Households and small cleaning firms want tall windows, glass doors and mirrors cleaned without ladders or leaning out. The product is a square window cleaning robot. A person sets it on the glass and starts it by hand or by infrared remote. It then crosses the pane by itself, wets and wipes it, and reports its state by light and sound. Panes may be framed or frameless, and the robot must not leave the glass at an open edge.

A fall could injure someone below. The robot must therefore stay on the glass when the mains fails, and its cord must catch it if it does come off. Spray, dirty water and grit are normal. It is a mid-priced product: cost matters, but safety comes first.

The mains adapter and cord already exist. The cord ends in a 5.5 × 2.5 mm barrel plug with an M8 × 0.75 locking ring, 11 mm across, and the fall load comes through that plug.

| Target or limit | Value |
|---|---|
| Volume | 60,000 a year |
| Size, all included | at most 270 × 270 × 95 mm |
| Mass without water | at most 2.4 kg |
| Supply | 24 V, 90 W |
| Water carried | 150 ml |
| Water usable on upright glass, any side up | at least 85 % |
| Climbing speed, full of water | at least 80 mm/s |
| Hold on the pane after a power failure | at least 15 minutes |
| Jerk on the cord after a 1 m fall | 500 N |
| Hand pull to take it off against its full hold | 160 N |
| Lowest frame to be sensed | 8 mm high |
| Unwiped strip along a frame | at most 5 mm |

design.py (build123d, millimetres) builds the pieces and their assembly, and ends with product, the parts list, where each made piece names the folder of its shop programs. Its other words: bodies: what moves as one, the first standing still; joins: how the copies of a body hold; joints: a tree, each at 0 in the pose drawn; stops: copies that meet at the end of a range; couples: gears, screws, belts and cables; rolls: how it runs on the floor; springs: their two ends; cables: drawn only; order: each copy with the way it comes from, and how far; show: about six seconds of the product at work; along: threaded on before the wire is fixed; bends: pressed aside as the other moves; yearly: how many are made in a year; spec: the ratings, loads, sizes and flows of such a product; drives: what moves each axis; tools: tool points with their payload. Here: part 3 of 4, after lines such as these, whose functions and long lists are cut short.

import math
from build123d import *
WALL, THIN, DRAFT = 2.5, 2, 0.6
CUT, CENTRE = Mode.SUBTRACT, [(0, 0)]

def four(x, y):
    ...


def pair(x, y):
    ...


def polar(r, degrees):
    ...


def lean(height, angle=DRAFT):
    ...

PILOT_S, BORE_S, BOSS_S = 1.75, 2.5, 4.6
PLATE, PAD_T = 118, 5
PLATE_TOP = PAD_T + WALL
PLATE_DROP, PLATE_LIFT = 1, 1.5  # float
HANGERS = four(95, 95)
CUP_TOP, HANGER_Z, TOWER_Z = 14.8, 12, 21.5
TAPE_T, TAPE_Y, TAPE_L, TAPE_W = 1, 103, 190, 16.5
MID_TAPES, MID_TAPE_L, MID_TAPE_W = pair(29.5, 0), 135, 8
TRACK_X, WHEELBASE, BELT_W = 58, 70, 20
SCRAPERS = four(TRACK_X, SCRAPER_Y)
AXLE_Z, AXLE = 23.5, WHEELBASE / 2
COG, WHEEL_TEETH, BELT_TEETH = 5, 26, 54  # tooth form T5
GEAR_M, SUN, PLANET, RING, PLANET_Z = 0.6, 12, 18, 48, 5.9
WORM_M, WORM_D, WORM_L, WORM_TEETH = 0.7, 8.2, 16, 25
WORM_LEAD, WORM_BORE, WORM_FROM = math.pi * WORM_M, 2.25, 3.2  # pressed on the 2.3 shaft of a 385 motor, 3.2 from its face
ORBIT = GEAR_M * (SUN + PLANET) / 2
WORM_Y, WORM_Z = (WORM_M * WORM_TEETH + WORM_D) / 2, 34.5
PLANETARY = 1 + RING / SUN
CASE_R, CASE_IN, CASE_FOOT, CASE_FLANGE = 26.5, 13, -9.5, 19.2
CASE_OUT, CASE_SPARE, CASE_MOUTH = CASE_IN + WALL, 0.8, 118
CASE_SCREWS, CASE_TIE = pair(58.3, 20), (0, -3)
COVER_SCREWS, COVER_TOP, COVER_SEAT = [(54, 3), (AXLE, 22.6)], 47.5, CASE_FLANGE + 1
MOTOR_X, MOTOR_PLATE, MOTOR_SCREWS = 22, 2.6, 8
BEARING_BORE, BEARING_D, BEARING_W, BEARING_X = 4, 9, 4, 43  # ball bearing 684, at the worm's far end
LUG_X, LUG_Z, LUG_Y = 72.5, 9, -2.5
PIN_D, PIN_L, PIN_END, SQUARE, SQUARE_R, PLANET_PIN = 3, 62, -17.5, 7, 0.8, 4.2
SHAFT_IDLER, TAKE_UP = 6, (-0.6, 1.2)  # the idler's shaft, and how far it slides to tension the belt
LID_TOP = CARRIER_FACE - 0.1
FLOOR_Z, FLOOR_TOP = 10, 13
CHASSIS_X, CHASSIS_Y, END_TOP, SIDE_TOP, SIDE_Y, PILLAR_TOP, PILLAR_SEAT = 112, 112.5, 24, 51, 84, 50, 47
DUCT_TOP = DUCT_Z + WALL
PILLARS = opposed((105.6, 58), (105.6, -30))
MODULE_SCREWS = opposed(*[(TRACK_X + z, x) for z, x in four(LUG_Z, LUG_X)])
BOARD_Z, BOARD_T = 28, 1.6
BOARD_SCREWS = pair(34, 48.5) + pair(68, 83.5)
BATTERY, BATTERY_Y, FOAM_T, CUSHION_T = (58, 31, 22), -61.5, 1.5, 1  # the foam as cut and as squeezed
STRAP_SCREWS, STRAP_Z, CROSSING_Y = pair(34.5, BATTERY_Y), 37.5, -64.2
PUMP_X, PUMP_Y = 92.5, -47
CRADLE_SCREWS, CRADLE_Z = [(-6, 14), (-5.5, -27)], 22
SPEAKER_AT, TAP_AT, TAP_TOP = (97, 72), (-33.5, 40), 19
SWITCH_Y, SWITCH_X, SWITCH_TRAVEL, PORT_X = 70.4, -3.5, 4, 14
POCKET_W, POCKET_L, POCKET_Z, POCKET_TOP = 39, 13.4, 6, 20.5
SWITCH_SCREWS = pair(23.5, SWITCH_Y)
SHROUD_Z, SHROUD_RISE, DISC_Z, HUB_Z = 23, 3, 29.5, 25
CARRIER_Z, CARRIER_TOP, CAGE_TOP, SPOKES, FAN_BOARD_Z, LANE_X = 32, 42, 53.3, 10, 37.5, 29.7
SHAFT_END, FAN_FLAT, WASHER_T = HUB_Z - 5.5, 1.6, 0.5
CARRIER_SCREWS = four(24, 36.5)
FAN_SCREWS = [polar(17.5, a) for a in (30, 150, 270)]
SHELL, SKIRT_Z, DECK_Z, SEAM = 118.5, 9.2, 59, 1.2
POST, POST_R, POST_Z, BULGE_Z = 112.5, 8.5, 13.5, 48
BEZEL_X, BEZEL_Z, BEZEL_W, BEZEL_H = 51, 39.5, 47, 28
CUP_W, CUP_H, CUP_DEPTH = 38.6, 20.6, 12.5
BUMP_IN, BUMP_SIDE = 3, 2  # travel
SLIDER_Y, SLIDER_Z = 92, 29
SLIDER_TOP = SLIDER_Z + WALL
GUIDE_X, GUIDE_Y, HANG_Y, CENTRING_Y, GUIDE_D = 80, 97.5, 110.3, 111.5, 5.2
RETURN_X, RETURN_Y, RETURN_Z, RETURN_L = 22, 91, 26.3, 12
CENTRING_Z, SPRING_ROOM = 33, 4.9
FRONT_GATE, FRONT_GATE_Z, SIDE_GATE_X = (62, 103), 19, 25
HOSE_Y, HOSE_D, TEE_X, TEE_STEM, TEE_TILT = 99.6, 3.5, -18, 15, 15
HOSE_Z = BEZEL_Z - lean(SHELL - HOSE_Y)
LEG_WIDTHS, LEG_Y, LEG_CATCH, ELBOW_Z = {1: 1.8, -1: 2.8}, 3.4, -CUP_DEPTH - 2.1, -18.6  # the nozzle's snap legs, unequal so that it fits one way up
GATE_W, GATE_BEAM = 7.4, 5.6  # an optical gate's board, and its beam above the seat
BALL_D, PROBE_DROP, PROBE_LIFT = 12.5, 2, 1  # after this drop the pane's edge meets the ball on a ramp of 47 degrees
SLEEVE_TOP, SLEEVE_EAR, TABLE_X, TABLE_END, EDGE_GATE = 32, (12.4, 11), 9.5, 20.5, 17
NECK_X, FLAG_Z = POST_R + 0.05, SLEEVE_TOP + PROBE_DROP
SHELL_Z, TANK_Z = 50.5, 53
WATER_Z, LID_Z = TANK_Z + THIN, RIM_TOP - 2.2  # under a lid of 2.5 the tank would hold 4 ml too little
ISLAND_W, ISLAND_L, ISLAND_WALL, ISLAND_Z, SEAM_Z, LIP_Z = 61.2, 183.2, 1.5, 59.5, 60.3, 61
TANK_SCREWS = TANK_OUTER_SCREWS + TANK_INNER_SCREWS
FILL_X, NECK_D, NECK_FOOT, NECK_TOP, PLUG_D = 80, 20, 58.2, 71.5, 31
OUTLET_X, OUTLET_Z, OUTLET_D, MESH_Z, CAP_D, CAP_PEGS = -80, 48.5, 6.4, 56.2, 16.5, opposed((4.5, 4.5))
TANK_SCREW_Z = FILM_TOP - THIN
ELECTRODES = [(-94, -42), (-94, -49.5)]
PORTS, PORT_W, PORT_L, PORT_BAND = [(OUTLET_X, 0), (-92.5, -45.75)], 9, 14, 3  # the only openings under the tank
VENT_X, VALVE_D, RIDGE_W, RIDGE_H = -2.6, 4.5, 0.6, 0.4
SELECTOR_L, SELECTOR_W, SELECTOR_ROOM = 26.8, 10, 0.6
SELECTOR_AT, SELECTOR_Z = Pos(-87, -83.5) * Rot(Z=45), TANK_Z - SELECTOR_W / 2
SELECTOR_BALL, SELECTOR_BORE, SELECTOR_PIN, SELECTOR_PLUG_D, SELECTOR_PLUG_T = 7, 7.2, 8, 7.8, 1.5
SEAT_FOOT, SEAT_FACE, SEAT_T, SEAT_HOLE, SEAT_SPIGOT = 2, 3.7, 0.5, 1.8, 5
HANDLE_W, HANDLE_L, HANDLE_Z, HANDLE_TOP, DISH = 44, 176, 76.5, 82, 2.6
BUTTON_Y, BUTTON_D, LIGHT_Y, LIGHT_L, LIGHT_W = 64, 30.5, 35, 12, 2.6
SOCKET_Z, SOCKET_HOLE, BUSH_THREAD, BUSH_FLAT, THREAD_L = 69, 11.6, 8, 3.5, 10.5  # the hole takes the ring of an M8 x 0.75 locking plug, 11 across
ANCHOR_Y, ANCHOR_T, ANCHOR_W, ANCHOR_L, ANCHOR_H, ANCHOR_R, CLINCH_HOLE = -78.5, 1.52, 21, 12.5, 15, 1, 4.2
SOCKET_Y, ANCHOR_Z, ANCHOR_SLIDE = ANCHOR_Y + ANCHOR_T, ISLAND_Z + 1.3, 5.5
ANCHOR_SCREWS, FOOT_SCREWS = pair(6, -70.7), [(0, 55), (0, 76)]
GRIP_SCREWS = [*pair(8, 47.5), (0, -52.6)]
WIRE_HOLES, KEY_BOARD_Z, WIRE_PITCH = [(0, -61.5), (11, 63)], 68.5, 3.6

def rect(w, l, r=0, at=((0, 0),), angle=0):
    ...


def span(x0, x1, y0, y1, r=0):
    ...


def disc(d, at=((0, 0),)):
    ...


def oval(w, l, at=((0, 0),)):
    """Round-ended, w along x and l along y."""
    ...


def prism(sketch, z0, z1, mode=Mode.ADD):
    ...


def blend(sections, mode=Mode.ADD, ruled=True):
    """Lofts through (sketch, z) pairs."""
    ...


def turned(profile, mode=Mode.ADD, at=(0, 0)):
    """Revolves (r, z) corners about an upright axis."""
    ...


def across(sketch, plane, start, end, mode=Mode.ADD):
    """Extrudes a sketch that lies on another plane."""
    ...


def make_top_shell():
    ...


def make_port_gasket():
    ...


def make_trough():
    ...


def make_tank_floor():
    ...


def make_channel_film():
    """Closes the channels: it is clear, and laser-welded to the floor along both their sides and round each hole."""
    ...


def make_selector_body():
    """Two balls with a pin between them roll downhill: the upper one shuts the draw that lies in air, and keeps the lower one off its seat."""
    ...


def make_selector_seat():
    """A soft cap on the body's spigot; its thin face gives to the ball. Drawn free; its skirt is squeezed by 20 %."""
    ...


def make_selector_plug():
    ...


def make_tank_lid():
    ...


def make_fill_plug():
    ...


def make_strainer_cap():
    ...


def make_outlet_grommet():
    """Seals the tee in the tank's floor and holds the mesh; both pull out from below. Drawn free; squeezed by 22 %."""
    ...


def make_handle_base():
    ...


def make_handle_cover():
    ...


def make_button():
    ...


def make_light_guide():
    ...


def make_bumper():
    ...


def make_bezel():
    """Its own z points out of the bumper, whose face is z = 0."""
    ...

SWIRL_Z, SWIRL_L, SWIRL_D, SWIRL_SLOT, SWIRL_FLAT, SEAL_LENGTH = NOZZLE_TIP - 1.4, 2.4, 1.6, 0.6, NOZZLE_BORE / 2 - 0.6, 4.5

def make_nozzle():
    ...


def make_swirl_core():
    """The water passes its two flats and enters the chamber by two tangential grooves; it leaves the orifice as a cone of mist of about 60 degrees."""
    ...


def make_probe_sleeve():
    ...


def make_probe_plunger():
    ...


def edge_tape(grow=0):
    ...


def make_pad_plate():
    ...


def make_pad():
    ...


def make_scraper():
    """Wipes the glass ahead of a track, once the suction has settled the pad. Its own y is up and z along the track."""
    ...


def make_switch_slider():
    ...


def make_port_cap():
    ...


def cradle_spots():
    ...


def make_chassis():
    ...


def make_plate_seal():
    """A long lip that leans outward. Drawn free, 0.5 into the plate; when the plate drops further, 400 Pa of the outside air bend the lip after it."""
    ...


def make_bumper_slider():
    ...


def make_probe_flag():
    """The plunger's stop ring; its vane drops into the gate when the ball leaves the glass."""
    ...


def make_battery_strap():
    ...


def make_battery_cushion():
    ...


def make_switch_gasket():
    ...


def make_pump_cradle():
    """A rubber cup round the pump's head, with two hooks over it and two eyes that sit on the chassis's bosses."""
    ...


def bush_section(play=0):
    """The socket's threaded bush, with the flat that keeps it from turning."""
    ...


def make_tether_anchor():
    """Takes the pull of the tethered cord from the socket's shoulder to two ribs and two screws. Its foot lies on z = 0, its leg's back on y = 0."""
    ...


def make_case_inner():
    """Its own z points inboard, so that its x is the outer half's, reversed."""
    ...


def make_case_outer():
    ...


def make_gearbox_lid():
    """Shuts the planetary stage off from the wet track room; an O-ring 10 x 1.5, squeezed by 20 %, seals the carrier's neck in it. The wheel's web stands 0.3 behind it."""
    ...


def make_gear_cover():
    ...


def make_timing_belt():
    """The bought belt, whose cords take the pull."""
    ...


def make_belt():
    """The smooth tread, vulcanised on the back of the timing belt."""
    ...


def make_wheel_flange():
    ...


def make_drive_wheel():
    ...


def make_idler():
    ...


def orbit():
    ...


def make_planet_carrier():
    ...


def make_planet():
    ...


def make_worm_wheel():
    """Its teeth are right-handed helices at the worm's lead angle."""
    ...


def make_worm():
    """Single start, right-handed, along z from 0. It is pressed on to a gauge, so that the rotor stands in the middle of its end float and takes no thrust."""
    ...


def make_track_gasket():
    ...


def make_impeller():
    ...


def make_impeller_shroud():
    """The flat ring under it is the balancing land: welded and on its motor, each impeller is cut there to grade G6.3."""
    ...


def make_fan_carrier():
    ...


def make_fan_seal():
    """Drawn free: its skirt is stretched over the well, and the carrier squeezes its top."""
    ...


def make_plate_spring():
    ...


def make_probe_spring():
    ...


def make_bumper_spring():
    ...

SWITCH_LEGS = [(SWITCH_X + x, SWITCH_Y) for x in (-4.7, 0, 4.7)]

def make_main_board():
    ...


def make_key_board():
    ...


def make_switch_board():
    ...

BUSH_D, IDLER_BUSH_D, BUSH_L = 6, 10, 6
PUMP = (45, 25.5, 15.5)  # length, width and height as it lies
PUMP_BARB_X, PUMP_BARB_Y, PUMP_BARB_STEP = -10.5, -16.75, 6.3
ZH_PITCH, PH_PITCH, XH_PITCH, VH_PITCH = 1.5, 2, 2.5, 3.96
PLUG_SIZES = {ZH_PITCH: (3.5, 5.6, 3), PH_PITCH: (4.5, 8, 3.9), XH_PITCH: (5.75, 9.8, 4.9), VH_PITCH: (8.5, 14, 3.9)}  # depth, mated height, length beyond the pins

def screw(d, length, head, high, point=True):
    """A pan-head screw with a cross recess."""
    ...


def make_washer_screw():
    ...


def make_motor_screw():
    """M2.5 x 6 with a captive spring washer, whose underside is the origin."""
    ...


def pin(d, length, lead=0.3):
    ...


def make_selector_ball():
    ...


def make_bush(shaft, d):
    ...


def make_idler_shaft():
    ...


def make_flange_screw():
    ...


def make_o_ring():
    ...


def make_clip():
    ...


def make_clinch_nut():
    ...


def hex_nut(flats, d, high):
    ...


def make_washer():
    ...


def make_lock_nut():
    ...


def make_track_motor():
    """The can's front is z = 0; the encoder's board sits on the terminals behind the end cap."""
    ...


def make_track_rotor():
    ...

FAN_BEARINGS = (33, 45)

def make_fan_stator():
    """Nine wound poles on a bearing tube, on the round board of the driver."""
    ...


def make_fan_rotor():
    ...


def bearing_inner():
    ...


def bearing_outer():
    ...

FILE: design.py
def make_pump():
    """Its head stands on z = 0 at the origin; motor and barbs point to -y."""
    length, wide, high = PUMP
    motor = [((wide - high) / 2, high / 2)]
    barbs = [(PUMP_BARB_X, high / 2 + s * PUMP_BARB_STEP / 2) for s in (1, -1)]
    with BuildPart() as pump:
        prism(rect(wide, high, 0.8), 0, high)
        across(disc(high - 0.2, motor) & rect(11.8, 20, 0, motor), Plane.XZ, high / 2, length - high / 2 - 3)
        across(rect(1.5, 0.4, 0, [(motor[0][0], high / 2 + s * 5) for s in (1, -1)]), Plane.XZ, high / 2, length - high / 2)
        across(disc(2.6, barbs), Plane.XZ, high / 2, -PUMP_BARB_Y)
        across(disc(1.4, barbs), Plane.XZ, 0, -PUMP_BARB_Y, CUT)
    return pump.part


def make_battery():
    with BuildPart() as battery:
        prism(rect(*BATTERY[:2]), 0, BATTERY[2])
        fillet(battery.edges(), 2.5)
    return battery.part


def make_speaker():
    """The rim lies on z = 0, the magnet points up."""
    with BuildPart() as speaker:
        turned([(10, 0), (10, 1), (8.1, 1), (7.7, 2.5), (5, 2.5), (5, 4), (0, 4), (0, 1.2), (3.6, 1.6), (8.4, 0.4), (8.4, 0)])
    return speaker.part


def make_gate():
    """A slotted optical switch on its own board; the screw hole is the origin, the slot runs along x."""
    with BuildPart() as gate:
        prism(span(-3, 11, -GATE_W / 2, GATE_W / 2, 0.8) - disc(BORE_S), 0, BOARD_T)
        prism(span(5.5, 10, -3.5, 3.5), BOARD_T, GATE_BEAM + 2)
        prism(span(5, 11, -1.5, 1.5), 2.6, GATE_BEAM + 2, CUT)
    return gate.part


def fitting(ways, stem, valve=False):
    """Barbs for 2 mm hose along the ways, and a stem of that length along +z."""
    with BuildPart() as part:
        Box(4.4, 4.4, 4.4)
        for way in ways:
            across(disc(2.4), Plane((0, 0, 0), z_dir=way), 0, 9)
        if valve:
            prism(disc(6.4), 2.2, stem - 6)
        prism(disc(2.4), 0, stem)
        prism(disc(1.4), -0.7, stem, CUT)
        for way in ways:
            across(disc(1.3), Plane((0, 0, 0), z_dir=way), 0, 9, CUT)
    return part.part


def tube(length):
    with BuildPart() as part:
        prism(disc(HOSE_D) - disc(2.25), 0, length)  # its 2 mm bore as the barbs stretch it
    return part.part


def make_nozzle_seal():
    """A piece of thick hose, drawn free; the elbow's barb squeezes it by 21 % in the nozzle's bore."""
    with BuildPart() as seal:
        prism(disc(5) - disc(2), 0, SEAL_LENGTH)
    return seal.part


def make_strainer_mesh():
    with BuildPart() as mesh:
        prism(disc(4.5) - disc(0.8, [(0, 0)] + [polar(1.1, a) for a in range(0, 360, 60)]), 0, 0.3)
    return mesh.part


def make_vent_valve():
    """Its collar ends at z = 0, and its bill points into the tank."""
    with BuildPart() as valve:
        prism(disc(VALVE_D), 0, -3)
        blend([(disc(VALVE_D - 0.8), -3), (oval(VALVE_D - 0.8, 0.8), -6.5)])
        prism(disc(2.2), 0, -3.5, CUT)
    return valve.part


def make_socket():
    """Barrel socket 5.5 x 2.5 for a locking plug. Its shoulder ends at z = 0; the nut and then the plug's ring screw on the long bush."""
    with BuildPart() as socket:
        prism(bush_section(), 0, THREAD_L)
        prism(disc(10) & rect(10, 8.8), 0, -1.5)
        prism(disc(BUSH_THREAD), -1.5, -5)
        prism(rect(0.4, 2.2, 0, pair(1.6, 0)), -5, -7.5)
        turned([(3.15, THREAD_L), (2.85, THREAD_L - 0.3), (2.85, 0), (1.22, 0), (1.22, THREAD_L - 2), (0, THREAD_L - 1.6), (0, THREAD_L)], CUT)
    return socket.part


def make_key_body():
    with BuildPart() as body:
        prism(rect(6, 6), 0, 3.5)
        prism(disc(3.7), 2.2, 3.5, CUT)
        prism(rect(0.7, 0.6, 0, four(3.2, 2.25)), -3.4, 1.3)
    return body.part


def make_key_stem():
    with BuildPart() as stem:
        prism(disc(3.5), 2.45, 4.3)
        prism(rect(2.4, 2.4), 4.3, 7.3)
    return stem.part


def make_switch_body():
    with BuildPart() as body:
        prism(rect(12.7, 6.9), 0, 8)
        prism(rect(4 + SWITCH_TRAVEL, 3.2), 7, 8, CUT)
        prism(rect(1.2, 0.4, 0, [(x - SWITCH_X, 0) for x, _ in SWITCH_LEGS]), -3.2, 0)
    return body.part


def make_switch_lever():
    with BuildPart() as lever:
        prism(rect(4, 3, 0, [(-SWITCH_TRAVEL / 2, 0)]), 7.05, 12)
    return lever.part


def make_service_socket():
    with BuildPart() as socket:
        prism(rect(2.5, 7.5, 0.6), 0, 10.5)
        prism(rect(1.9, 6.9, 0.3) - rect(0.6, 5), 6.5, 10.5, CUT)
    return socket.part


def plug(ways, pitch):
    """A keyed JST plug in its board socket."""
    deep, high, ends = PLUG_SIZES[pitch]
    long = (ways - 1) * pitch + ends
    with BuildPart() as part:
        prism(rect(long, deep), 0, 0.72 * high)
        prism(rect(long - 1, deep - 1.2), 0.72 * high, high)
        prism(rect(1.2, 1, 0, [(0, deep / 2 - 0.5)]), 0.72 * high, high)
    return part.part


def stacker(z0, z1):
    """One half of the connector between the switch board and the main board."""
    with BuildPart() as part:
        prism(rect(2.4, 8.4), z0, z1)
    return part.part


def tape(outline, z):
    with BuildPart() as part:
        prism(outline, z, z + TAPE_T / 2)
    return part.part


# ---------------------------------------------------------------- places

# The main board's sockets: ways, pitch, x, y, angle; each gate has its own, and only leads with the same pins share a kind of plug
GATE_KINDS = ("side", "front", "edge")
GATE_ROWS = {"rear right": (44.7, 83.8, 7.1, 0), "rear left": (-44.7, 83.8, -7.1, 0), "front left": (-12.7, 48, -7.1, 0), "front right": (33.8, 55, 0, 4.7)}  # first place and step
SOCKETS = {
    "supply": (2, VH_PITCH, 24, 50.5, 0), "battery": (3, XH_PITCH, -3.6, 48.5, 0), "fan": (4, XH_PITCH, 10, 48.5, 0), "handle": (5, PH_PITCH, 14, 59.5, 0),
    **{f"{row} {kind}": (3, ZH_PITCH, x + k * dx, y + k * dy, 0) for row, (x, y, dx, dy) in GATE_ROWS.items() for k, kind in enumerate(GATE_KINDS)},
    "left motor": (6, PH_PITCH, -62, 67.8, 0), "right motor": (6, PH_PITCH, 62, 67.8, 0),
    "left pump": (2, PH_PITCH, -68, 75.5, 90), "right pump": (2, PH_PITCH, 49, 67.8, 0),
    "speaker": (2, ZH_PITCH, 68, 75.5, 90), "level": (3, PH_PITCH, -50, 67.8, 0),
}
SENSOR_AT, STACKER_AT = (-14, 57), (-14, SWITCH_Y)
BOARD_TOP = BOARD_Z + BOARD_T

ENDS = [Rot(Z=0), Rot(Z=180)]  # the right track and the rear bumper, then the left track and the front bumper
MODULES = [end * Location(Plane((TRACK_X, 0, AXLE_Z), (0, 1, 0), (1, 0, 0))) for end in ENDS]
DRIVES = [m * Pos(AXLE, 0) for m in MODULES]
IDLERS = [m * Pos(-AXLE, 0) for m in MODULES]
MOTORS = [m * Location(Plane((MOTOR_X, WORM_Y, WORM_Z), (0, 0, -1), (1, 0, 0))) for m in MODULES]
WORM_BEARINGS = [m * Pos(Z=BEARING_X - MOTOR_X) for m in MOTORS]
WORM_SEAT = Pos(Z=WORM_FROM) * Rot(Z=90 - 360 * (AXLE - MOTOR_X - WORM_FROM) / WORM_LEAD)
MOUTHS = [end * Pos(x, SHELL - lean(BEZEL_Z - SKIRT_Z), BEZEL_Z) * Rot(X=DRAFT) * Rot(X=-90) * Rot(Z=180) for end in ENDS for x in (BEZEL_X, -BEZEL_X)]
CORNERS = [Rot(Z=a) * Pos(POST, POST) * Rot(Z=225) for a in (0, 90, 180, 270)]
FRONT_GATES = [end * Pos(x, FRONT_GATE[1], FRONT_GATE_Z) * Rot(Z=-90) for end in ENDS for x in (FRONT_GATE[0], -FRONT_GATE[0])]
SIDE_GATES = [end * Pos(s * SIDE_GATE_X, CENTRING_Y, SLIDER_TOP) * Rot(Z=90 + 90 * s) for end in ENDS for s in (1, -1)]
EDGE_GATES = [c * Pos(EDGE_GATE, 0, SLEEVE_TOP) * Rot(Z=180) for c in CORNERS]
PUMPS = [end * Pos(PUMP_X, PUMP_Y, FLOOR_TOP) for end in ENDS]
TUBE_LONG, TUBE_SHORT = BEZEL_X - TEE_X - 6, BEZEL_X + TEE_X - 6
SOCKET_PLACE = Pos(0, SOCKET_Y, SOCKET_Z) * Rot(X=90)
SELECTOR = SELECTOR_AT * Pos(Z=SELECTOR_Z)
SELECTOR_ENDS = [SELECTOR * Rot(Y=a) for a in (90, -90)]
BALL_SHUT = SEAT_FACE + math.sqrt(SELECTOR_BALL ** 2 - SEAT_HOLE ** 2) / 2
BALL_OPEN = SELECTOR_PIN + SELECTOR_BALL - BALL_SHUT
SELECTOR_TRAVEL = round(BALL_OPEN - BALL_SHUT, 2)
FLIP = Rot(X=180)


def down(spots, z):
    """Screws driven from above."""
    return [Pos(x, y, z) for x, y in spots]


def up(spots, z):
    """Screws driven from below."""
    return [Pos(x, y, z) * FLIP for x, y in spots]


def sockets(ways, pitch):
    return [Pos(x, y, BOARD_TOP) * Rot(Z=a) for w, p, x, y, a in SOCKETS.values() if (w, p) == (ways, pitch)]


def copies(piece, places):
    return [place * piece for place in places]


if __name__ == "__main__":
    screw_3, screw_2, washer_screw = screw(2.9, 9.5, 5.5, 2.4), screw(2.2, 6.5, 4.2, 1.8), make_washer_screw()
    gate, bumper_spring, outer_ring, inner_ring = make_gate(), make_bumper_spring(), bearing_outer(), bearing_inner()
    turns = [Rot(Z=a) for a in (0, 90, 180, 270)]
    mid_tape = rect(MID_TAPE_W, MID_TAPE_L)
    assembly = Compound(children=[
        Location() * make_chassis(),  # Chassis-1
        *copies(make_track_gasket(), [Pos(x, y, FLOOR_TOP) * Rot(Z=90) for x, y in pair(TRACK_X, 0)]),  # Track gasket
        *copies(make_case_outer(), MODULES),  # Outer case
        *copies(make_case_inner(), [m * Rot(Y=180) for m in MODULES]),  # Inner case
        *copies(make_gear_cover(), MODULES),  # Gear cover
        *copies(make_timing_belt(), MODULES),  # Timing belt
        *copies(make_belt(), MODULES),  # Belt
        *copies(make_drive_wheel(), DRIVES),  # Drive wheel
        *copies(make_idler(), IDLERS),  # Idler
        *copies(make_wheel_flange(), [wheel for wheels in zip(DRIVES, IDLERS) for wheel in wheels]),  # Wheel flange
        *copies(make_bush(PIN_D, BUSH_D), [d * Pos(Z=0.3 - CASE_IN) for d in DRIVES]),  # Wheel bush
        *copies(make_bush(SHAFT_IDLER, IDLER_BUSH_D), [i * Pos(Z=z) for i in IDLERS for z in (0.3 - CASE_IN, CASE_IN - 0.3 - BUSH_L)]),  # Idler bush
        *copies(pin(PIN_D, PIN_L), [d * Pos(Z=PIN_END) for d in DRIVES]),  # Gear pin
        *copies(make_idler_shaft(), IDLERS),  # Idler pin
        *copies(make_flange_screw(), [i * s for i in IDLERS for s in up(CENTRE, -CASE_OUT) + down(CENTRE, CASE_OUT)]),  # Idler screw
        *copies(make_gearbox_lid(), DRIVES),  # Gearbox lid
        *copies(make_o_ring(), [d * Pos(Z=LID_TOP - 1.1) for d in DRIVES]),  # Gearbox seal
        *copies(make_planet_carrier(), DRIVES),  # Planet carrier
        *copies(make_planet(), [d * Rot(Z=a) * Pos(ORBIT, 0) for d in DRIVES for a in (0, 120, 240)]),  # Planet
        *copies(make_worm_wheel(), DRIVES),  # Worm wheel
        *copies(make_worm(), [m * WORM_SEAT for m in MOTORS]),  # Worm
        *copies(outer_ring, WORM_BEARINGS),  # Worm bearing outer ring
        *copies(inner_ring, WORM_BEARINGS),  # Worm bearing inner ring
        *copies(make_clip(), [b * Pos(Z=BEARING_W + 0.05) for b in WORM_BEARINGS]),  # Worm clip
        *copies(make_track_motor(), MOTORS),  # Track motor
        *copies(make_track_rotor(), MOTORS),  # Track rotor
        *copies(make_motor_screw(), [m * s for m in MOTORS for s in down(pair(MOTOR_SCREWS, 0), MOTOR_PLATE + 0.16)]),  # Motor screw
        *copies(screw_3, [m * s for m in MODULES for s in up([CASE_TIE, *CASE_SCREWS], -WALL)]),  # Case screw

        *copies(screw_2, [m * s for m in MODULES for s in down(COVER_SCREWS, COVER_SEAT + 1.8)]),  # Cover screw
        *copies(screw_3, down(MODULE_SCREWS, AXLE_Z + LUG_Y + 2.2)),  # Module screw
        Location() * make_fan_seal(),  # Fan seal-1
        Location() * make_fan_carrier(),  # Fan carrier-1
        Location() * make_fan_stator(),  # Fan stator-1
        Location() * make_fan_rotor(),  # Fan rotor-1
        *copies(outer_ring, [Pos(Z=z) for z in FAN_BEARINGS]),  # Fan bearing outer ring
        *copies(inner_ring, [Pos(Z=z) for z in FAN_BEARINGS]),  # Fan bearing inner ring
        Location() * make_impeller(),  # Impeller-1
        Location() * make_impeller_shroud(),  # Impeller shroud-1
        Pos(Z=HUB_Z) * FLIP * make_washer(),  # Impeller washer-1
        Pos(Z=HUB_Z - WASHER_T) * FLIP * make_lock_nut(),  # Impeller nut-1
        *copies(screw_2, down(FAN_SCREWS, FAN_BOARD_Z + BOARD_T)),  # Fan motor screw
        *copies(screw_3, down(CARRIER_SCREWS, CARRIER_Z + WALL)),  # Carrier screw
        Pos(0, SWITCH_Y, POCKET_TOP - CUSHION_T) * make_switch_gasket(),  # Switch gasket-1
        Pos(0, 0, POCKET_TOP) * make_switch_board(),  # Switch board-1
        Pos(SWITCH_X, SWITCH_Y, POCKET_TOP) * FLIP * make_switch_body(),  # Main switch-1
        Pos(SWITCH_X, SWITCH_Y, POCKET_TOP) * FLIP * make_switch_lever(),  # Main switch lever-1
        Pos(SWITCH_X - SWITCH_TRAVEL / 2, SWITCH_Y) * make_switch_slider(),  # Switch slider-1
        Pos(PORT_X, SWITCH_Y, POCKET_TOP) * FLIP * make_service_socket(),  # Service socket-1
        Pos(PORT_X, SWITCH_Y) * make_port_cap(),  # Port cap-1
        *copies(screw_2, down(SWITCH_SCREWS, POCKET_TOP + BOARD_T)),  # Switch board screw
        Pos(*STACKER_AT) * stacker(POCKET_TOP + BOARD_T, BOARD_Z - 4.4),  # Stacking header-1
        Pos(*STACKER_AT) * stacker(BOARD_Z - 4.4, BOARD_Z),  # Stacking socket-1
        Pos(Z=BOARD_Z) * make_main_board(),  # Main board-1
        *copies(plug(2, VH_PITCH), sockets(2, VH_PITCH)),  # Supply plug
        *copies(plug(3, XH_PITCH), sockets(3, XH_PITCH)),  # Battery plug
        *copies(plug(4, XH_PITCH), sockets(4, XH_PITCH)),  # Fan plug
        *copies(plug(2, PH_PITCH), sockets(2, PH_PITCH)),  # Two way plug
        *copies(plug(2, ZH_PITCH), sockets(2, ZH_PITCH)),  # Speaker plug
        *copies(plug(3, PH_PITCH), sockets(3, PH_PITCH)),  # Level plug
        *copies(plug(3, ZH_PITCH), sockets(3, ZH_PITCH)),  # Gate plug
        *copies(plug(5, PH_PITCH), sockets(5, PH_PITCH)),  # Five way plug
        *copies(plug(6, PH_PITCH), sockets(6, PH_PITCH)),  # Six way plug
        *copies(screw_3, down(BOARD_SCREWS, BOARD_TOP)),  # Board screw
        Pos(0, BATTERY_Y, DUCT_TOP) * make_battery_cushion(),  # Battery cushion-1
        Pos(0, BATTERY_Y, DUCT_TOP + CUSHION_T) * make_battery(),  # Battery-1
        Pos(0, BATTERY_Y) * make_battery_strap(),  # Battery strap-1
        *copies(screw_3, down(STRAP_SCREWS, STRAP_Z + THIN)),  # Strap screw
        *copies(make_pump_cradle(), PUMPS),  # Pump cradle
        *copies(make_pump(), [p * Pos(Z=2) for p in PUMPS]),  # Pump
        *copies(washer_screw, down(cradle_spots(), CRADLE_Z)),  # Cradle screw
        Pos(*SPEAKER_AT, FLOOR_TOP) * make_speaker(),  # Speaker-1
        *copies(gate, FRONT_GATES),  # Front gate
        *copies(screw_2, [g * Pos(Z=BOARD_T) for g in FRONT_GATES]),  # Front gate screw
        *copies(bumper_spring, [e * Pos(x, RETURN_Y, RETURN_Z) * Rot(X=-90) for e in ENDS for x in (RETURN_X, -RETURN_X)]),  # Return spring
        *copies(make_bumper_slider(), ENDS),  # Bumper slider
        *copies(washer_screw, down(four(GUIDE_X, GUIDE_Y), SLIDER_TOP + 0.1)),  # Guide screw
        *copies(gate, SIDE_GATES),  # Side gate
        *copies(screw_2, [g * Pos(Z=BOARD_T) for g in SIDE_GATES]),  # Side gate screw
        *copies(bumper_spring, [e * Pos(-RETURN_L / 2, CENTRING_Y, CENTRING_Z) * Rot(Y=90) for e in ENDS]),  # Centring spring
        *copies(make_bumper(), ENDS),  # Bumper
        *copies(washer_screw, up(four(GUIDE_X, HANG_Y), SLIDER_Z - 0.1)),  # Hanger screw
        *copies(make_bezel(), MOUTHS),  # Nozzle bezel
        *copies(make_nozzle(), MOUTHS),  # Nozzle
        *copies(make_swirl_core(), MOUTHS),  # Swirl core
        *copies(make_nozzle_seal(), [m * Pos(Z=THIN - CUP_DEPTH + 0.2) for m in MOUTHS]),  # Nozzle seal
        *copies(fitting([(1, 0, 0)], 12.5), [m * Pos(Z=ELBOW_Z) * Rot(Z=180 * (k % 2)) for k, m in enumerate(MOUTHS)]),  # Elbow
        *copies(tube(TUBE_LONG), [e * Pos(TEE_X + 3, HOSE_Y, HOSE_Z) * Rot(Y=90) for e in ENDS]),  # Long tube
        *copies(tube(TUBE_SHORT), [e * Pos(TEE_X - 3, HOSE_Y, HOSE_Z) * Rot(Y=-90) for e in ENDS]),  # Short tube
        *copies(fitting([(1, 0, 0), (-1, 0, 0)], TEE_STEM, True), [e * Pos(TEE_X, HOSE_Y, HOSE_Z) * Rot(X=90 - TEE_TILT) for e in ENDS]),  # Check valve tee
        *copies(make_probe_sleeve(), CORNERS),  # Probe sleeve
        *copies(make_probe_plunger(), CORNERS),  # Probe plunger
        *copies(make_probe_spring(), [c * Pos(Z=3.2) for c in CORNERS]),  # Probe spring
        *copies(make_probe_flag(), [c * Pos(Z=FLAG_Z) for c in CORNERS]),  # Probe flag
        *copies(gate, EDGE_GATES),  # Edge gate
        *copies(screw_2, [g * Pos(Z=BOARD_T) for g in EDGE_GATES]),  # Edge gate screw
        *copies(screw(2.2, 9.5, 4.2, 1.8), [c * s for c in CORNERS for s in up(four(*SLEEVE_EAR)[::3], SLEEVE_TOP - WALL)]),  # Sleeve screw
        Location() * make_top_shell(),  # Top shell-1
        Location() * make_trough(),  # Trough-1
        Location() * make_tank_floor(),  # Tank floor-1
        Location() * make_tank_lid(),  # Tank lid-1
        Pos(Z=TANK_Z) * make_channel_film(),  # Channel film-1
        SELECTOR * make_selector_body(),  # Selector body-1
        *copies(make_selector_seat(), SELECTOR_ENDS),  # Selector seat
        *copies(make_selector_ball(), [e * Pos(Z=z) for e, z in zip(SELECTOR_ENDS, (BALL_SHUT, BALL_OPEN))]),  # Selector ball
        SELECTOR_ENDS[0] * Pos(Z=SELECTOR_BALL / 2 - BALL_OPEN) * pin(1, SELECTOR_PIN, 0.1),  # Selector pin-1
        *copies(make_selector_plug(), [e * Pos(Z=SELECTOR_L / 2 - SELECTOR_PLUG_T) for e in SELECTOR_ENDS]),  # Selector plug
        Pos(FILL_X, 0, NECK_TOP) * make_fill_plug(),  # Fill plug-1
        Pos(OUTLET_X, 0, WATER_Z) * make_strainer_cap(),  # Strainer cap-1
        Pos(OUTLET_X, 0) * make_outlet_grommet(),  # Outlet grommet-1
        Pos(OUTLET_X, 0, MESH_Z) * make_strainer_mesh(),  # Strainer mesh-1
        Pos(FILL_X + VENT_X, 0, NECK_TOP) * make_vent_valve(),  # Vent valve-1
        *copies(make_port_gasket(), down(PORTS, TANK_Z - CUSHION_T)),  # Port gasket
        Pos(OUTLET_X, 0, OUTLET_Z) * fitting([(0, 1, 0), (0, -1, 0)], 7.2),  # Outlet tee-1
        *copies(pin(2, 10), down(ELECTRODES, 48)),  # Level electrode
        *copies(screw_2, up(TANK_SCREWS, TANK_SCREW_Z)),  # Tank screw
        Location() * make_handle_base(),  # Handle base-1
        Location() * make_handle_cover(),  # Handle cover-1
        Pos(0, BUTTON_Y) * make_button(),  # Button-1
        Pos(0, LIGHT_Y) * make_light_guide(),  # Light guide-1
        Pos(Z=KEY_BOARD_Z) * make_key_board(),  # Key board-1
        Pos(0, BUTTON_Y, KEY_BOARD_Z + BOARD_T) * make_key_body(),  # Key switch-1
        Pos(0, BUTTON_Y, KEY_BOARD_Z + BOARD_T) * make_key_stem(),  # Key stem-1
        Pos(0, ANCHOR_Y, ANCHOR_Z) * make_tether_anchor(),  # Tether anchor-1
        *copies(make_clinch_nut(), down(ANCHOR_SCREWS, ANCHOR_Z + ANCHOR_T)),  # Clinch nut
        SOCKET_PLACE * make_socket(),  # Power socket-1
        SOCKET_PLACE * Pos(Z=ANCHOR_T) * hex_nut(10, BUSH_THREAD, 2),  # Socket nut-1
        *copies(screw(2.2, 9.5, 4.2, 1.8), up(GRIP_SCREWS, KEY_BOARD_Z - 1.5)),  # Grip screw
        *copies(screw(3, 10, 5.6, 2.4, False), up(ANCHOR_SCREWS, ISLAND_Z - WALL - THIN)),  # Anchor screw
        *copies(screw(2.9, 13, 5.5, 2.4), up(FOOT_SCREWS, ISLAND_Z - WALL - THIN)),  # Foot screw
        *copies(screw(2.9, 13, 5.5, 2.4), up(PILLARS, PILLAR_SEAT - WALL)),  # Shell screw
        Location() * make_plate_seal(),  # Plate seal-1
        *copies(make_plate_spring(), down(HANGERS, PLATE_TOP)),  # Plate spring
        Location() * make_pad_plate(),  # Pad plate-1
        *copies(washer_screw, up(HANGERS, HANGER_Z)),  # Plate screw
        *copies(make_scraper(), [Pos(x, y) * Rot(X=90) for x, y in SCRAPERS]),  # Scraper
        *copies(tape(edge_tape(), PAD_T + TAPE_T / 2), turns),  # Edge hook tape
        *copies(tape(edge_tape(), PAD_T), turns),  # Edge loop tape
        *copies(tape(mid_tape, PAD_T + TAPE_T / 2), down(MID_TAPES, 0)),  # Middle hook tape
        *copies(tape(mid_tape, PAD_T), down(MID_TAPES, 0)),  # Middle loop tape
        Location() * make_pad(),  # Pad-1
    ])


# ---------------------------------------------------------------- the product

WHITE, GREY, NATURAL = "#f4f4f5 plastic", "#9a9c9f plastic", "#ece9df plastic"
UP, DOWN = [0, 0, 1], [0, 0, -1]
SIDES, BUMPERS = ("right", "left"), ("rear", "front")
PROBES = ("rear right probe", "rear left probe", "front left probe", "front right probe")


def made(folder, material, finish, **more):
    return {"folder": folder, "material": material, "finish": finish, **more}


def bought(name, material, finish, grams, **more):
    return {"bought": name, "material": material, "finish": finish, "grams": grams, **more}


def thread(male, d, pitch, start, end):
    return {"male": male, "d": d, "pitch": pitch, "from": list(start), "to": list(end)}


def each(name, *numbers):
    return [f"{name}-{n}" for n in numbers]


def share(name, k, count):
    """The k-th lot of that many copies."""
    return each(name, *range(k * count + 1, (k + 1) * count + 1))


def at(place, x=0, y=0, z=0):
    return [round(v, 3) for v in (place * Pos(x, y, z)).position]


def way(place, x=0, y=0, z=1):
    return [round(v, 3) for v in (place * Pos(x, y, z)).position - place.position]


def put(names, side=None, travel=30, **more):
    return {"put": [names] if isinstance(names, str) else names, **({"from": side, "travel": travel} if side else {}), **more}


def group(name, *steps):
    return {"group": name, "steps": list(steps)}


TRACK_MOTOR = "brushed DC motor 385, 24 V, 9000 rpm, with capped Hall encoder and knurled shaft"
FAN_MOTOR = "brushless fan motor 12 to 24 V 60 W, 1900 rpm a volt, governed to 27000 rpm, with driver board and two ball bearings 684"
GATE = bought("slotted optical switch 3.3 V, 3 mm gap, on board with lead", "PC", "black plastic", 0.8)
WASHER_SCREW = bought("washer-head tapping screw 2.9 x 9.5, head 7.6", "steel", "blackened steel", 0.8, threads=[thread(True, 2.9, -1.3, (0, 0, 0), (0, 0, -9.5))])
SLIDE_SWITCH, KEY_SWITCH = "slide switch SPDT, 12.7 x 6.9, 4 mm travel, lever 4", "tactile switch 6 x 6 x 7.3, through-hole, square head, 1.6 N"
SOCKET = "DC barrel socket 5.5 x 2.5 for a locking plug, rear-mounted, bush M8 x 0.75 x 10.5 with a flat, 24 V 5 A"

pieces = {
    "Chassis": made("chassis", "ABS", WHITE),
    "Top shell": made("top_shell", "ABS", WHITE),
    "Trough": made("trough", "ABS", "#e6e6e8 plastic"),
    "Tank floor": made("tank_floor", "copolyester", WHITE),
    "Tank lid": made("tank_lid", "copolyester", "#a9cbe6 clear", set=True),
    "Channel film": made("channel_film", "copolyester", "clear"),
    "Selector body": made("selector_body", "copolyester", "clear"),
    "Selector plug": made("selector_plug", "copolyester", "clear"),
    "Selector seat": made("selector_seat", "silicone", "#f4f4f5 rubber"),
    "Fill plug": made("fill_plug", "silicone", "#f4f4f5 rubber"),
    "Strainer cap": made("strainer_cap", "ABS", WHITE),
    "Outlet grommet": made("outlet_grommet", "rubber EPDM", "black rubber"),
    "Handle base": made("handle_base", "ABS", WHITE),
    "Handle cover": made("handle_cover", "ABS", WHITE),
    "Button": made("button", "PC", "#85858a plastic"),  # dyed to pass the remote's infrared to the receiver under it
    "Light guide": made("light_guide", "PC", "clear"),
    "Tether anchor": made("tether_anchor", "stainless steel 304", "stainless steel"),
    "Bumper": made("bumper", "ABS", WHITE),
    "Bumper slider": made("bumper_slider", "acetal (POM)", "black plastic"),  # its vanes must stop the gates' infrared
    "Nozzle bezel": made("bezel", "ABS", "#b6b6b9 plastic"),
    "Nozzle": made("nozzle", "acetal (POM)", "#5d8fbd plastic"),
    "Swirl core": made("swirl_core", "acetal (POM)", NATURAL),
    "Probe sleeve": made("probe_sleeve", "ABS", "#e6e9ec plastic"),
    "Probe plunger": made("probe_plunger", "acetal (POM)", GREY, set=True),
    "Probe flag": made("probe_flag", "acetal (POM)", "black plastic"),
    "Probe spring": made("probe_spring", "stainless steel 304", "stainless steel"),
    "Plate spring": made("plate_spring", "stainless steel 304", "stainless steel"),
    **{name: made("bumper_spring", "stainless steel 304", "stainless steel") for name in ("Return spring", "Centring spring")},
    "Pad plate": made("pad_plate", "ABS", WHITE),
    "Plate seal": made("plate_seal", "silicone", "#9a9c9f rubber"),
    "Scraper": made("scraper", "rubber EPDM", "#4a4a4c rubber"),
    "Pad": made("pad", "fabric", "#6f6f72 fabric"),
    "Switch slider": made("switch_slider", "ABS", "#d2201e plastic"),
    "Port cap": made("port_cap", "rubber EPDM", "#7d7d80 rubber"),
    "Outer case": made("case_outer", "acetal (POM)", GREY),
    "Inner case": made("case_inner", "acetal (POM)", GREY),
    "Gear cover": made("gear_cover", "acetal (POM)", GREY),
    "Gearbox lid": made("gearbox_lid", "acetal (POM)", GREY),
    "Port gasket": made("port_gasket", "foam", "black foam"),
    "Track gasket": made("track_gasket", "foam", "black foam"),
    "Switch gasket": made("switch_gasket", "foam", "black foam"),
    "Belt": made("belt", "rubber NBR", "#8b8b8d rubber"),
    "Drive wheel": made("drive_wheel", "acetal (POM)", "#3a3a3c plastic"),
    "Idler": made("idler", "acetal (POM)", "#3a3a3c plastic"),
    "Wheel flange": made("wheel_flange", "acetal (POM)", "#3a3a3c plastic"),
    "Planet carrier": made("planet_carrier", "acetal (POM)", NATURAL),
    "Planet": made("planet", "PA6", NATURAL),
    "Worm wheel": made("worm_wheel", "acetal (POM)", NATURAL),
    "Worm": made("worm", "brass C360", "brass"),
    "Impeller": made("impeller", "PA6-GF30", "black plastic"),
    "Impeller shroud": made("impeller_shroud", "PA6-GF30", "black plastic"),
    "Fan carrier": made("fan_carrier", "PA6-GF30", "#d6c566 plastic"),
    "Fan seal": made("fan_seal", "rubber EPDM", "black rubber"),
    "Pump cradle": made("pump_cradle", "rubber EPDM", "black rubber"),
    "Battery strap": made("battery_strap", "ABS", WHITE),
    "Battery cushion": made("battery_cushion", "foam", "black foam"),
    "Main board": made("main_board", "FR4", "green"),
    "Key board": made("key_board", "FR4", "green"),
    "Switch board": made("switch_board", "FR4", "green"),
    "Track motor": bought(TRACK_MOTOR, "steel", "zinc steel", 78, threads=[thread(False, 2.5, 0.45, (x, 0, 0), (x, 0, -3)) for x in (MOTOR_SCREWS, -MOTOR_SCREWS)]),
    "Track rotor": bought(TRACK_MOTOR, "steel", "blackened steel", 5),
    "Fan stator": bought(FAN_MOTOR, "copper on silicon steel", "green", 38),
    "Fan rotor": bought(FAN_MOTOR, "steel", "zinc steel", 24, threads=[thread(True, 3, 0.5, (0, 0, SHAFT_END), (0, 0, HUB_Z + 0.5))]),
    "Fan bearing outer ring": bought(FAN_MOTOR, "steel", "steel", 0.7),
    "Fan bearing inner ring": bought(FAN_MOTOR, "steel", "steel", 0.4),
    "Pump": bought("micro diaphragm water pump 5 V 1.5 W, 45 x 25.5 x 15.5", "PA6", "#d9d9d4 plastic", 24),
    "Battery": bought("lithium-ion battery pack 4S 14.8 V 0.65 Ah with protection board, fuse and thermistor", "lithium cells in foil", "#2f62b0 plastic", 72),
    "Speaker": bought("splash-proof Mylar speaker, 20 across, 8 ohm 0.5 W", "zinc steel", "zinc steel", 2.5),
    "Power socket": bought(SOCKET, "brass, nickel-plated", "nickel", 3.5, threads=[thread(True, BUSH_THREAD, 0.75, (0, 0, 0), (0, 0, THREAD_L))]),
    "Socket nut": bought("thin panel nut M8x0.75, hexagon 10, 2 thick, brass", "brass, nickel-plated", "nickel", 0.6, threads=[thread(False, BUSH_THREAD, 0.75, (0, 0, 0), (0, 0, 2))]),
    "Main switch": bought(SLIDE_SWITCH, "zinc steel", "zinc steel", 1.54),
    "Main switch lever": bought(SLIDE_SWITCH, "pom", "black plastic", 0.3),
    "Key switch": bought(KEY_SWITCH, "pa6", "black plastic", 0.25),
    "Key stem": bought(KEY_SWITCH, "pom", "grey plastic", 0.06),
    "Front gate": GATE, "Side gate": GATE, "Edge gate": GATE,
    "Service socket": bought("USB micro-B socket, vertical, 10.5 high", "brass, nickel-plated", "nickel", 0.5),
    "Stacking header": bought("pin header 2 mm, 4 ways", "brass", "black plastic", 0.2),
    "Stacking socket": bought("pin socket 2 mm, 4 ways", "brass", "black plastic", 0.2),
    **{name: bought(f"JST {kind} board socket with plug", "brass contacts in PA6", NATURAL, grams) for name, kind, grams in (
        ("Supply plug", "VH 2-way 10 A", 1.6), ("Battery plug", "XH 3-way 3 A", 0.7), ("Fan plug", "XH 4-way 3 A", 0.9), ("Speaker plug", "ZH 2-way 1 A", 0.15), ("Level plug", "PH 3-way 2 A", 0.4),
        ("Two way plug", "PH 2-way 2 A", 0.3), ("Gate plug", "ZH 3-way 1 A", 0.2), ("Five way plug", "PH 5-way 2 A", 0.6), ("Six way plug", "PH 6-way 2 A", 0.7))},
    "Elbow": bought("barbed elbow for 2 mm hose", "PP", NATURAL, 0.2),
    "Outlet tee": bought("barbed tee for 2 mm hose", "PP", NATURAL, 0.2),
    "Check valve tee": bought("barbed tee with spring check valve, 0.1 bar, for 2 mm hose", "PP", NATURAL, 0.5),
    "Long tube": bought(f"silicone tube 2 x 3.5, {TUBE_LONG} long", "silicone", "clear", 0.5, tube=HOSE_D),
    "Short tube": bought(f"silicone tube 2 x 3.5, {TUBE_SHORT} long", "silicone", "clear", 0.2, tube=HOSE_D),
    "Nozzle seal": bought(f"silicone tube 2 x 5, {SEAL_LENGTH} long", "silicone", "clear", 0.08),
    "Strainer mesh": bought("filter mesh disc 4.5, weave 0.2, stainless", "stainless steel 304", "stainless steel", 0.02),
    "Vent valve": bought("duckbill valve 4.5 x 6.5, silicone, opens at 5 mbar", "silicone", "clear", 0.06),
    "Selector ball": {"bought": f"BALL {SELECTOR_BALL}", "material": "stainless steel 316", "finish": "stainless steel"},
    "Selector pin": {"bought": f"ISO2338 1x{SELECTOR_PIN}", "material": "stainless steel 316", "finish": "stainless steel"},
    "Level electrode": {"bought": "ISO2338 2x10", "material": "stainless steel 316", "finish": "stainless steel"},
    **{f"{where} {half} tape": bought(f"self-adhesive hook-and-loop tape, {size}", "nylon fabric", "#e9e9ea fabric", grams)
       for where, size, grams in (("Edge", "16.5 x 190", 1), ("Middle", "8 x 135", 0.4)) for half in ("hook", "loop")},
    "Timing belt": bought(f"timing belt T5, {BELT_W} wide, endless, {COG * BELT_TEETH} long, {BELT_TEETH} teeth, with glass cords", "rubber CR", "black rubber", 11),
    "Wheel bush": bought("sintered bronze bush 3 x 6 x 6", "sintered bronze", "bronze", 0.84),
    "Idler bush": bought("sintered bronze bush 6 x 10 x 6", "sintered bronze", "bronze", 2),
    "Gear pin": bought(f"hardened and ground shaft 3 x {PIN_L}, one end knurled", "stainless steel 420", "stainless steel", 3.4),
    "Idler pin": bought(f"hardened and ground shaft 6 x {2 * CASE_IN}, both ends tapped M3", "stainless steel 420", "stainless steel", 4.9,
                        threads=[thread(False, 3, 0.5, (0, 0, s * CASE_IN), (0, 0, s * (CASE_IN - 7))) for s in (1, -1)]),
    "Idler screw": bought("pan-head screw M3 x 8 with serrated flange 8", "steel", "zinc steel", 0.9, threads=[thread(True, 3, 0.5, (0, 0, 0), (0, 0, -8))]),
    **{f"Worm bearing {ring} ring": {"bought": "BEARING 684"} for ring in ("outer", "inner")},
    "Worm clip": {"bought": "DIN6799 3.2"}, "Gearbox seal": {"bought": "ORING 10x1.5", "material": "rubber NBR"},
    "Impeller washer": {"bought": "ISO7089 M3"}, "Impeller nut": {"bought": "ISO10511 M3"},
    "Clinch nut": {"bought": "CLINCH M3", "material": "stainless steel 420", "finish": "stainless steel"},  # hardened, for stainless sheet
    "Motor screw": bought("pan-head screw M2.5 x 6 with captive spring washer", "steel", "zinc steel", 0.5, threads=[thread(True, 2.5, 0.45, (0, 0, 0), (0, 0, -5.4))]),
    "Anchor screw": {"bought": "ISO7045 M3x10"},  # with thread locker, as is the socket's nut
    **{f"{name} screw": {"bought": "TAPPING 2.9x9.5"} for name in ("Case", "Module", "Carrier", "Board", "Strap")},
    **{f"{name} screw": {"bought": "TAPPING 2.9x13"} for name in ("Foot", "Shell")},
    **{f"{name} screw": {"bought": "TAPPING 2.2x6.5"} for name in ("Cover", "Fan motor", "Switch board", "Front gate", "Side gate", "Edge gate", "Tank")},
    **{f"{name} screw": {"bought": "TAPPING 2.2x9.5"} for name in ("Sleeve", "Grip")},
    **{f"{name} screw": WASHER_SCREW for name in ("Cradle", "Guide", "Hanger", "Plate")},
}

PLUGS = ["Supply plug-1", "Battery plug-1", "Fan plug-1", *share("Two way plug", 0, 2), "Speaker plug-1", "Level plug-1", *share("Gate plug", 0, 12), "Five way plug-1", *share("Six way plug", 0, 2)]
TAPES = [("Edge", n) for n in (1, 2, 3, 4)] + [("Middle", n) for n in (1, 2)]

bodies = {
    "frame": ["Chassis-1"],
    "fan": ["Fan rotor-1", "Impeller-1", "Impeller shroud-1", "Impeller washer-1", "Impeller nut-1", *each("Fan bearing inner ring", 1, 2)],
    "pad plate": ["Pad plate-1", "Pad-1", *share("Scraper", 0, 4), *[f"{where} {half} tape-{n}" for where, n in TAPES for half in ("hook", "loop")]],
    "main switch": ["Main switch lever-1", "Switch slider-1"],
    "button": ["Key stem-1", "Button-1"],
    "port cap": ["Port cap-1"],
    "fill plug": ["Fill plug-1", "Vent valve-1"],
    "selector": [*each("Selector ball", 1, 2), "Selector pin-1"],
}
joints = [
    {"name": "fan", "type": "hinge", "on": "frame", "moves": "fan", "at": [0, 0, FAN_BOARD_Z], "axis": DOWN},
    {"name": "pad float", "type": "slide", "on": "frame", "moves": "pad plate", "at": [0, 0, PAD_T], "axis": UP, "range": [-PLATE_DROP, PLATE_LIFT], "lifted": True},
    {"name": "main switch", "type": "slide", "on": "frame", "moves": "main switch", "at": [SWITCH_X, SWITCH_Y, 12], "axis": [1, 0, 0], "range": [0, SWITCH_TRAVEL]},
    {"name": "button", "type": "slide", "on": "frame", "moves": "button", "at": [0, BUTTON_Y, HANDLE_Z], "axis": DOWN, "range": [0, 0.25]},
    {"name": "port cap", "type": "slide", "on": "frame", "moves": "port cap", "at": [PORT_X, SWITCH_Y, POCKET_Z], "axis": DOWN, "range": [0, 12],
     "comes_out": True, "lifted": True, "holds_by": ["Port cap-1", "Chassis-1"]},
    {"name": "fill plug", "type": "slide", "on": "frame", "moves": "fill plug", "at": [FILL_X, 0, NECK_TOP], "axis": UP, "range": [0, 15],
     "comes_out": True, "holds_by": ["Fill plug-1", "Tank lid-1"]},
    {"name": "selector", "type": "slide", "on": "frame", "moves": "selector", "at": at(SELECTOR), "axis": way(SELECTOR_ENDS[0]), "range": [0, SELECTOR_TRAVEL]},  # by its weight, on upright glass
]

joins = [
    ["Tank lid-1", "Tank floor-1", "weld"], ["Impeller shroud-1", "Impeller-1", "weld"], ["Impeller-1", "Fan rotor-1", "press"], ["Light guide-1", "Handle cover-1", "glue"],
    ["Strainer cap-1", "Tank floor-1", "glue"], ["Vent valve-1", "Fill plug-1", "press"], ["Switch gasket-1", "Chassis-1", "glue"],
    ["Outlet grommet-1", "Tank floor-1", "press"], ["Outlet tee-1", "Outlet grommet-1", "press"], ["Strainer mesh-1", "Outlet grommet-1", "press"],
    ["Button-1", "Key stem-1", "press"], ["Switch slider-1", "Main switch lever-1", "press"],
    ["Plate seal-1", "Chassis-1", "press"], ["Speaker-1", "Chassis-1", "glue"], ["Battery cushion-1", "Chassis-1", "glue"],
    ["Key switch-1", "Key board-1", "solder"], ["Main switch-1", "Switch board-1", "solder"],
    ["Service socket-1", "Switch board-1", "solder"], ["Stacking header-1", "Switch board-1", "solder"], ["Stacking socket-1", "Main board-1", "solder"],
    *[[name, "Main board-1", "solder"] for name in PLUGS],
    *[[name, "Chassis-1", "glue"] for name in each("Track gasket", 1, 2)],
    *[[name, "Top shell-1", "glue"] for name in each("Port gasket", 1, 2)],
    *[[f"Fan bearing {ring} ring-{n}", seat, "press"] for ring, seat in (("inner", "Fan rotor-1"), ("outer", "Fan stator-1")) for n in (1, 2)],
    *[[name, wall, "glue"] for name in each("Level electrode", 1, 2) for wall in ("Tank floor-1", "Channel film-1")],
    ["Channel film-1", "Tank floor-1", "weld"],  # by laser
    *[[name, "Selector body-1", "glue"] for name in ("Channel film-1", *each("Selector plug", 1, 2))],  # UV-curing acrylic
    *[[name, "Selector body-1", "press"] for name in each("Selector seat", 1, 2)],
    *[[name, "Tether anchor-1", "press"] for name in each("Clinch nut", 1, 2)],
    *[[name, "Pad plate-1", "snap"] for name in share("Scraper", 0, 4)],
    *[[f"{where} hook tape-{n}", "Pad plate-1", "glue"] for where, n in TAPES],
    *[[f"{where} loop tape-{n}", "Pad-1", "glue"] for where, n in TAPES],
]
couples, drives = [], [{"joint": "fan", "by": ["Fan stator-1", "Fan rotor-1"], "rated": 0.018, "peak": 0.04, "speed": 27000 * 6, "brake": False}]
stops = [{"joint": "pad float", "at": -PLATE_DROP, "between": ["Pad plate-1", "Plate screw-1"]}, {"joint": "pad float", "at": PLATE_LIFT, "between": ["Pad plate-1", "Chassis-1"]}]
stops += [{"joint": "selector", "at": v, "between": [f"Selector ball-{n}", f"Selector seat-{n}"]} for n, v in ((1, 0), (2, SELECTOR_TRAVEL))]
springs = [{"copy": f"Plate spring-{k + 1}", "from": ["pad plate", [x, y, PLATE_TOP]], "to": ["frame", [x, y, TOWER_Z]]} for k, (x, y) in enumerate(HANGERS)]
track_steps, bumper_steps = [], []

# Each track: 8 mN m at 6250 rpm, through 25 : 1 (53 %) and 5 : 1 (90 %), gives 0.48 N m, which is 23 N at 108 mm/s; at the driver's 1 A it gives 1.4 N m.
# Climbing asks 16 N of each, 11 for the weight and 5 for the pad's drag; that is 8 N on the worm wheel's teeth and on the worm's bearing.
# At rest the worm locks itself and the driver shorts the motor; the gears run in grease. The idler is pulled out to 15 N in each run of the belt before its screws are tightened.
for k, (side, module, drive, idler, motor) in enumerate(zip(SIDES, MODULES, DRIVES, IDLERS, MOTORS)):
    n, out, inward, along, back = k + 1, way(module), way(module, z=-1), way(motor), way(motor, z=-1)
    track, forward = f"{side} track", [-1, 0, 0]
    flanges, rings, idler_screws = share("Wheel flange", k, 2), [f"Worm bearing {ring} ring-{n}" for ring in ("outer", "inner")], share("Idler screw", k, 2)
    bodies |= {track: [f"Drive wheel-{n}", flanges[0], f"Planet carrier-{n}", f"Wheel bush-{n}"], f"{side} idler": [f"Idler-{n}", flanges[1], *share("Idler bush", k, 2)],
               f"{side} sun": [f"Worm wheel-{n}"], f"{side} motor": [f"Track rotor-{n}", f"Worm-{n}", rings[1], f"Worm clip-{n}"]}
    joints += [{"name": name, "type": "hinge", "on": "frame", "moves": name, "at": at(place), "axis": axis} for name, place, axis in (
        (track, drive, forward), (f"{side} idler", idler, forward), (f"{side} sun", drive, forward), (f"{side} motor", motor, [0, -1, 0]))]
    couples += [{"follows": f"{side} idler", "drive": track, "between": [f"Idler-{n}", f"Drive wheel-{n}"], "belt": f"Timing belt-{n}"},
                {"follows": f"{side} sun", "drive": track, "ratio": PLANETARY, "between": [f"Worm wheel-{n}", f"Planet-{3 * k + 1}"], "planet": True},
                {"follows": f"{side} motor", "drive": f"{side} sun", "ratio": WORM_TEETH, "between": [f"Worm-{n}", f"Worm wheel-{n}"]}]
    for i, (name, (x, y)) in enumerate(zip(share("Planet", k, 3), orbit())):
        planet = f"{side} planet {i + 1}"
        bodies[planet] = [name]
        joints.append({"name": planet, "type": "hinge", "on": track, "moves": planet, "at": at(drive, x, y, 9), "axis": forward})
        couples.append({"follows": planet, "drive": track, "ratio": -RING / PLANET, "between": [name, f"Outer case-{n}"], "planet": True})
    drives.append({"joint": track, "by": [f"Track motor-{n}", f"Track rotor-{n}"], "rated": 0.48, "peak": 1.4, "speed": 300, "brake": False})
    joins += [[f"Wheel bush-{n}", f"Drive wheel-{n}", "press"], *[[name, f"Idler-{n}", "press"] for name in share("Idler bush", k, 2)],
              [flanges[0], f"Drive wheel-{n}", "weld"], [flanges[1], f"Idler-{n}", "weld"], [f"Belt-{n}", f"Timing belt-{n}", "overmould"],
              [f"Gear pin-{n}", f"Inner case-{n}", "press"], [f"Gearbox lid-{n}", f"Outer case-{n}", "press"], [f"Worm-{n}", f"Track rotor-{n}", "press"],
              [f"Worm clip-{n}", f"Worm-{n}", "snap"], [f"Pump-{n}", f"Pump cradle-{n}", "press"]]
    track_steps += [
        group(f"{side} module", put(f"Inner case-{n}"), put([f"Gear pin-{n}", f"Idler pin-{n}"], out, 40), put(idler_screws[0], inward, 15),
              group(f"{side} wheels", put(f"Drive wheel-{n}"), put(f"Wheel bush-{n}", inward, 10),
                    group(f"{side} belt", put(f"Timing belt-{n}"), put(f"Belt-{n}", out, 25)), put(f"@{side} belt", out),
                    group(f"{side} idler", put(f"Idler-{n}"), put(f"Idler bush-{2 * k + 1}", inward, 10), put(f"Idler bush-{2 * k + 2}", out, 10)), put(f"@{side} idler", inward), put(flanges, out, 10)),
              put(f"@{side} wheels", out, 60),
              group(f"{side} gearbox", put(f"Outer case-{n}"), put(share("Planet", k, 3), inward, 20), put(f"Planet carrier-{n}", inward, 20), put(f"Gearbox seal-{n}", inward, 15), put(f"Gearbox lid-{n}", inward, 15)),
              put(f"@{side} gearbox", out, 55), put(share("Case screw", k, 3), inward), put(idler_screws[1], out, 15), put(f"Worm wheel-{n}", out, 45),
              group(f"{side} motor", put([f"Track motor-{n}", f"Track rotor-{n}"]), put(f"Worm-{n}", along, 15)), put(f"@{side} motor", back, 28, lead=WORM_LEAD, at=at(motor)),
              put(share("Motor screw", k, 2), along, 35), put(rings, along, 10), put(f"Worm clip-{n}", out, 10), put(f"Gear cover-{n}", out), put(share("Cover screw", k, 2), out)),
        put(f"Track gasket-{n}", UP, 40), put(f"@{side} module", UP, 50), put(share("Module screw", k, 4), UP, 40)]

for k, (name, end) in enumerate(zip(BUMPERS, ENDS)):
    n, bumper, slider, outward, inward = k + 1, f"{name} bumper", f"{name} slider", way(end, 0, 1, 0), way(end, 0, -1, 0)
    right, left, mouth = way(end, 1, 0, 0), way(end, -1, 0, 0), MOUTHS[2 * k]
    bodies[slider] = [f"Bumper slider-{n}", *share("Side gate", k, 2), *share("Side gate screw", k, 2)]
    bodies[bumper] = [f"Bumper-{n}", f"Long tube-{n}", f"Short tube-{n}", f"Check valve tee-{n}", *share("Sleeve screw", k, 4),
                      *[c for piece in ("Hanger screw", "Nozzle bezel", "Nozzle", "Swirl core", "Nozzle seal", "Elbow", "Probe sleeve", "Edge gate", "Edge gate screw") for c in share(piece, k, 2)]]
    joints += [{"name": f"{bumper} in", "type": "slide", "on": "frame", "moves": slider, "at": at(end, 0, GUIDE_Y, SLIDER_Z), "axis": inward, "range": [0, BUMP_IN]},
               {"name": f"{bumper} aside", "type": "slide", "on": slider, "moves": bumper, "at": at(end, 0, HANG_Y, SLIDER_Z), "axis": right, "range": [-BUMP_SIDE, BUMP_SIDE]}]
    stops += [*[{"joint": f"{bumper} in", "at": v, "between": [f"Bumper slider-{n}", "Chassis-1"]} for v in (0, BUMP_IN)],
              *[{"joint": f"{bumper} aside", "at": v, "between": [f"Bumper-{n}", f"Bumper slider-{n}"]} for v in (-BUMP_SIDE, BUMP_SIDE)]]
    joins += [[tube_name, barb, "press"] for tube_name, elbow in ((f"Long tube-{n}", 2 * k + 1), (f"Short tube-{n}", 2 * k + 2)) for barb in (f"Check valve tee-{n}", f"Elbow-{elbow}")]
    # Its 2.4 N hold the bumper in the middle against three times its weight, whichever side is up
    springs.append({"copy": f"Centring spring-{n}", "from": [slider, at(end, -RETURN_L / 2, CENTRING_Y, CENTRING_Z)], "to": [bumper, at(end, RETURN_L / 2, CENTRING_Y, CENTRING_Z)], "window": True})
    probe_steps, nozzle_steps = [], []
    for i, s in ((2 * k + 1, 1), (2 * k + 2, -1)):
        probe, corner = PROBES[i - 1], CORNERS[i - 1]
        bodies[probe] = [f"Probe plunger-{i}", f"Probe flag-{i}"]
        joints.append({"name": probe, "type": "slide", "on": bumper, "moves": probe, "at": at(corner, z=20), "axis": UP, "range": [-PROBE_DROP, PROBE_LIFT], "lifted": True})
        stops += [{"joint": probe, "at": -PROBE_DROP, "between": [f"Probe flag-{i}", f"Probe sleeve-{i}"]}, {"joint": probe, "at": PROBE_LIFT, "between": [f"Probe plunger-{i}", f"Probe sleeve-{i}"]}]
        joins += [[f"Probe plunger-{i}", f"Probe flag-{i}", "stake"], [f"Nozzle bezel-{i}", f"Bumper-{n}", "snap"], [f"Nozzle-{i}", f"Nozzle bezel-{i}", "snap"],
                  [f"Swirl core-{i}", f"Nozzle-{i}", "press"], [f"Nozzle seal-{i}", f"Nozzle-{i}", "press"], [f"Elbow-{i}", f"Nozzle seal-{i}", "press"]]
        springs += [{"copy": f"Probe spring-{i}", "from": [probe, at(corner, z=3.2)], "to": [bumper, at(corner, z=SLEEVE_TOP - WALL)]},
                    {"copy": f"Return spring-{i}", "from": ["frame", at(end, s * RETURN_X, RETURN_Y, RETURN_Z)], "to": [slider, at(end, s * RETURN_X, RETURN_Y + RETURN_L, RETURN_Z)]}]
        nozzle_steps += [group(f"nozzle {i}", put(f"Nozzle-{i}"), put(f"Swirl core-{i}", way(mouth, z=-1), 15), put(f"Nozzle seal-{i}", way(mouth, z=-1), 15)), put(f"@nozzle {i}", way(mouth), 20)]
        probe_steps += [group(probe, put(f"Probe sleeve-{i}"), put(f"Edge gate-{i}", UP, 10), put(f"Edge gate screw-{i}", UP, 15), put(f"Probe spring-{i}", DOWN), put(f"Probe plunger-{i}", DOWN, 45), put(f"Probe flag-{i}", UP, 10)),
                        put(f"@{probe}", DOWN, 40)]
    bumper_steps += [
        group(bumper, put(f"Bumper-{n}"), put(share("Nozzle bezel", k, 2), way(mouth), 20), *nozzle_steps,
              group(f"{name} hoses", put(f"Check valve tee-{n}"), put(f"Long tube-{n}", right, 10), put(f"Short tube-{n}", left, 10), put(f"Elbow-{2 * k + 1}", right, 10), put(f"Elbow-{2 * k + 2}", left, 10)),
              put(f"@{name} hoses", way(mouth, z=-1), 45), *probe_steps, put(share("Sleeve screw", k, 4), DOWN),
              group(slider, put(f"Bumper slider-{n}"), put(f"Centring spring-{n}", UP, 10), put(share("Side gate", k, 2), UP, 10), put(share("Side gate screw", k, 2), UP, 15)),
              put(f"@{slider}", DOWN, 35), put(share("Hanger screw", k, 2), DOWN)),
        put(share("Return spring", k, 2), UP), put(f"@{bumper}", UP, 60), put(each("Guide screw", 2 * k + 1, 2 * k + 2), UP, 40)]

far_end, near_end = map(way, SELECTOR_ENDS)
